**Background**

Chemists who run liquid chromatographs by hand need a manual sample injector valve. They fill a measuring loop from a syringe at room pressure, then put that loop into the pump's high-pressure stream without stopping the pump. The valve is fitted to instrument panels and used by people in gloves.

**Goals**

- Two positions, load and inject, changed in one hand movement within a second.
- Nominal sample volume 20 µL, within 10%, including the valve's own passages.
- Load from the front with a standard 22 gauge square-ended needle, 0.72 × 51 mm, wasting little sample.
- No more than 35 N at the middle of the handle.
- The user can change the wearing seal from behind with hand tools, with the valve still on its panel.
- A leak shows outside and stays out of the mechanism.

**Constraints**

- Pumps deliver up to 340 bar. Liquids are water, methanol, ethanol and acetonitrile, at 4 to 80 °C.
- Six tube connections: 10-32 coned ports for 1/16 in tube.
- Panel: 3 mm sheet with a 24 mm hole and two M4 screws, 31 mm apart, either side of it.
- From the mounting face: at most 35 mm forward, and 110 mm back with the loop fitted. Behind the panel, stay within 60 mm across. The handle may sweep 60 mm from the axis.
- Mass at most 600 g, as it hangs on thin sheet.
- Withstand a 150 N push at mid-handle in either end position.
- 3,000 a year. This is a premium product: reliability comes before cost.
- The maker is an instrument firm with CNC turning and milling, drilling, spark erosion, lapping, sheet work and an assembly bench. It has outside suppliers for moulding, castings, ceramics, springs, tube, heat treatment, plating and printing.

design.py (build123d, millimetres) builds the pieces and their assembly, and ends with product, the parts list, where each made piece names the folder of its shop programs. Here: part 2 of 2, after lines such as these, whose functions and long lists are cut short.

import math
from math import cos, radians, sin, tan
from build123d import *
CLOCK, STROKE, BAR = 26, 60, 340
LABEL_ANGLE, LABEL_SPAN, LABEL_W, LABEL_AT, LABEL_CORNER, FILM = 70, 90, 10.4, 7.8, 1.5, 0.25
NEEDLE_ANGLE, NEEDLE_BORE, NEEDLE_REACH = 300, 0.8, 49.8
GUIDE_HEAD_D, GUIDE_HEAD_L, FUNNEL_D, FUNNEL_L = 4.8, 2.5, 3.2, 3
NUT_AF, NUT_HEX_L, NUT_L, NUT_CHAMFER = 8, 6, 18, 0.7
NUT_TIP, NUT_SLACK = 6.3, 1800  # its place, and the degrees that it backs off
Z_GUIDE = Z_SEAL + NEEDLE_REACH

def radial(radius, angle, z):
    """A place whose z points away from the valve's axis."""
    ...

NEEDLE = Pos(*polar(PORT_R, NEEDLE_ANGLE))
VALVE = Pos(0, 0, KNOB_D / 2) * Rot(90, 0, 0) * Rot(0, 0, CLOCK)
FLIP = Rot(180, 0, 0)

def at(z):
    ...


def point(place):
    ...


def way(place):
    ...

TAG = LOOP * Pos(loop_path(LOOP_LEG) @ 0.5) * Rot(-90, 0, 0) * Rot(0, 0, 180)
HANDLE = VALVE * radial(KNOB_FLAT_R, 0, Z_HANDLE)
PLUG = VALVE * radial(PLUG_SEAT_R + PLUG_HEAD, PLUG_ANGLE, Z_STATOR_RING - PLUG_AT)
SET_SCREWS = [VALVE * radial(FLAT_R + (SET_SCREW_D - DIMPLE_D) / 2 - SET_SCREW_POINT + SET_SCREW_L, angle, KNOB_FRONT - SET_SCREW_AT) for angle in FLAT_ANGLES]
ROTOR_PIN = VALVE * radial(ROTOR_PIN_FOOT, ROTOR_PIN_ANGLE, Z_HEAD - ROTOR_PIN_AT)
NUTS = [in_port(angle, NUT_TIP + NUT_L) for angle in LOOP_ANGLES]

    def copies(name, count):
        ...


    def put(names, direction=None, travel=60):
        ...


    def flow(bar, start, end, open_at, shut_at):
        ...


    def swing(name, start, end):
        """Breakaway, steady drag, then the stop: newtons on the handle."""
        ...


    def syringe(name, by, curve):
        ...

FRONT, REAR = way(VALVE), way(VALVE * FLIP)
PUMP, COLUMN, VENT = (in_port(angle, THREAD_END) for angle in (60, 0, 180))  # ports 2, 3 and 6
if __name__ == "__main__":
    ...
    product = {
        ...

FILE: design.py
        "order": [
            {"group": "adjuster", "steps": [put("Adjusting screw-1"), put("Front bush-1", REAR)]},
            {"group": "spindle", "steps": [
                put("Shaft-1"), put("Rotor pin-1", way(ROTOR_PIN), 20), put(copies("Seal pin", 4), REAR, 20),
                *[put(spring, FRONT) for spring in ("Disc spring-1", "Disc spring-2", "Disc spring-4", "Disc spring-3")],
                put(["Thrust bearing shaft washer-1", "Thrust bearing balls-1", "Thrust bearing housing washer-1"], FRONT)]},
            {"group": "seal", "steps": [put("Rotor rim-1"), put("Rotor seal-1", REAR), put("Needle seal-1", FRONT)]},
            {"group": "cup", "steps": [put("Isolation seal-1"), put("Lip O-ring-1", FRONT)]},
            {"group": "spacer", "steps": [put("Stator ring-1"), put(copies("Stator pin", 2), REAR), put("Side plug-1", way(PLUG), 20)]},
            {"group": "stator", "steps": [put("Stator-1"), put(copies("Face pin", 2), FRONT), put("Backing disc-1", FRONT), put("Stator face-1", FRONT)]},
            put("Body-1"), put(copies("Ring dowel", 2), REAR), put("@adjuster", FRONT), put("@spindle", REAR),
            put("Stop ring-1", REAR), put("Bearing ring-1", REAR), put("@cup", REAR),
            put("@seal", REAR), put("@spacer", REAR), put("@stator", REAR), put(copies("Stator screw", 3), REAR),
            put("Needle tube-1", FRONT), put("Needle guide-1", FRONT), put("Knob-1", FRONT),
            *[put(name, way(place), 25) for name, place in zip(copies("Set screw", 2), SET_SCREWS)],
            put("Handle-1", way(HANDLE)), put("Handle screw-1", way(HANDLE)), put("Legend ring-1", FRONT),
            put("Label-1", way(VALVE * radial(0, LABEL_ANGLE, 0))),
            {"group": "loop", "steps": [put("Sample loop-1"), {"put": ["Loop sleeve-1"], "in_place": "threaded"},
                                        *[put(f"{name}-{k + 1}", way(place * FLIP), 30) for name in ("Nut", "Ferrule") for k, place in enumerate(NUTS)]]},
            {"put": ["@loop"], "in_place": "threaded"},
            put("Loop tag-1", way(TAG), 20),
        ],
        "show": [{"move": {"switch": STROKE}, "seconds": 1.2}, {"move": {"switch": STROKE}, "seconds": 1.2}, {"move": {"switch": 0}, "seconds": 1.2},
                 {"move": {"switch": 0}, "seconds": 1.2}, {"move": {"switch": STROKE}, "seconds": 1.2}],
        "stands": False,
        "mounted": ["Body-1"],
        "spec": {
            "bar": BAR, "grams": 530, "range_c": [4, 80], "meets": ["water", "ethanol", "methanol", "acetonitrile"],
            "wetted": ["Stator-1", "Backing disc-1", "Stator face-1", "Rotor seal-1", "Needle seal-1", "Needle tube-1", "Needle guide-1", "Sample loop-1", *copies("Ferrule", 2)],
            "mates": [["Stator-1", "10-32 port"], ["Nut-1", "10-32 fitting"]],
            "loads": [{"joint": "switch", "newton_metres": 1.2}, {"joint": "switch", "newtons": 150}, {"in": "Sample loop-1", "bar": BAR}],
            "flows": [flow(BAR, PUMP, COLUMN, 0, STROKE / 2), flow(BAR, PUMP, COLUMN, STROKE, STROKE / 2),
                      flow(1, at(Z_GUIDE - FUNNEL_L / 2) * NEEDLE, VENT, 0, STROKE)],
            "acts": [
                swing("turn to LOAD", STROKE, 0),
                syringe("needle in", "grip of the PTFE needle seal, then the ceramic", [[0, 0], *[[NEEDLE_REACH - left, force] for left, force in ((2.2, 0.1), (1.6, 3), (0.2, 3), (0, 8))]]),
                syringe("syringe plunger", "back pressure", [[0, 0], [0.5, 2], [2, 1.5], [36, 1.5]]),
                swing("turn to INJECT", 0, STROKE),
                syringe("needle out", "grip of the PTFE needle seal", [[0, 0], [0.2, 3], [1.6, 2.5], [2.2, 0.1], [NEEDLE_REACH, 0]]),
                {"act": "fitting nut", "joint": "nut 1", "from": NUT_SLACK, "to": 0, "grip": "Nut-2", "at": point(NUTS[1] * Pos(0, NUT_AF / 2, -NUT_HEX_L / 3)), "hold": "Body-1",
                 "by": [["Nut-2", "Ferrule-2"]], "curve": [[NUT_SLACK, 5], [70, 10], [35, 250], [0, 600]], "source": "worked"},
            ],
        },
    }
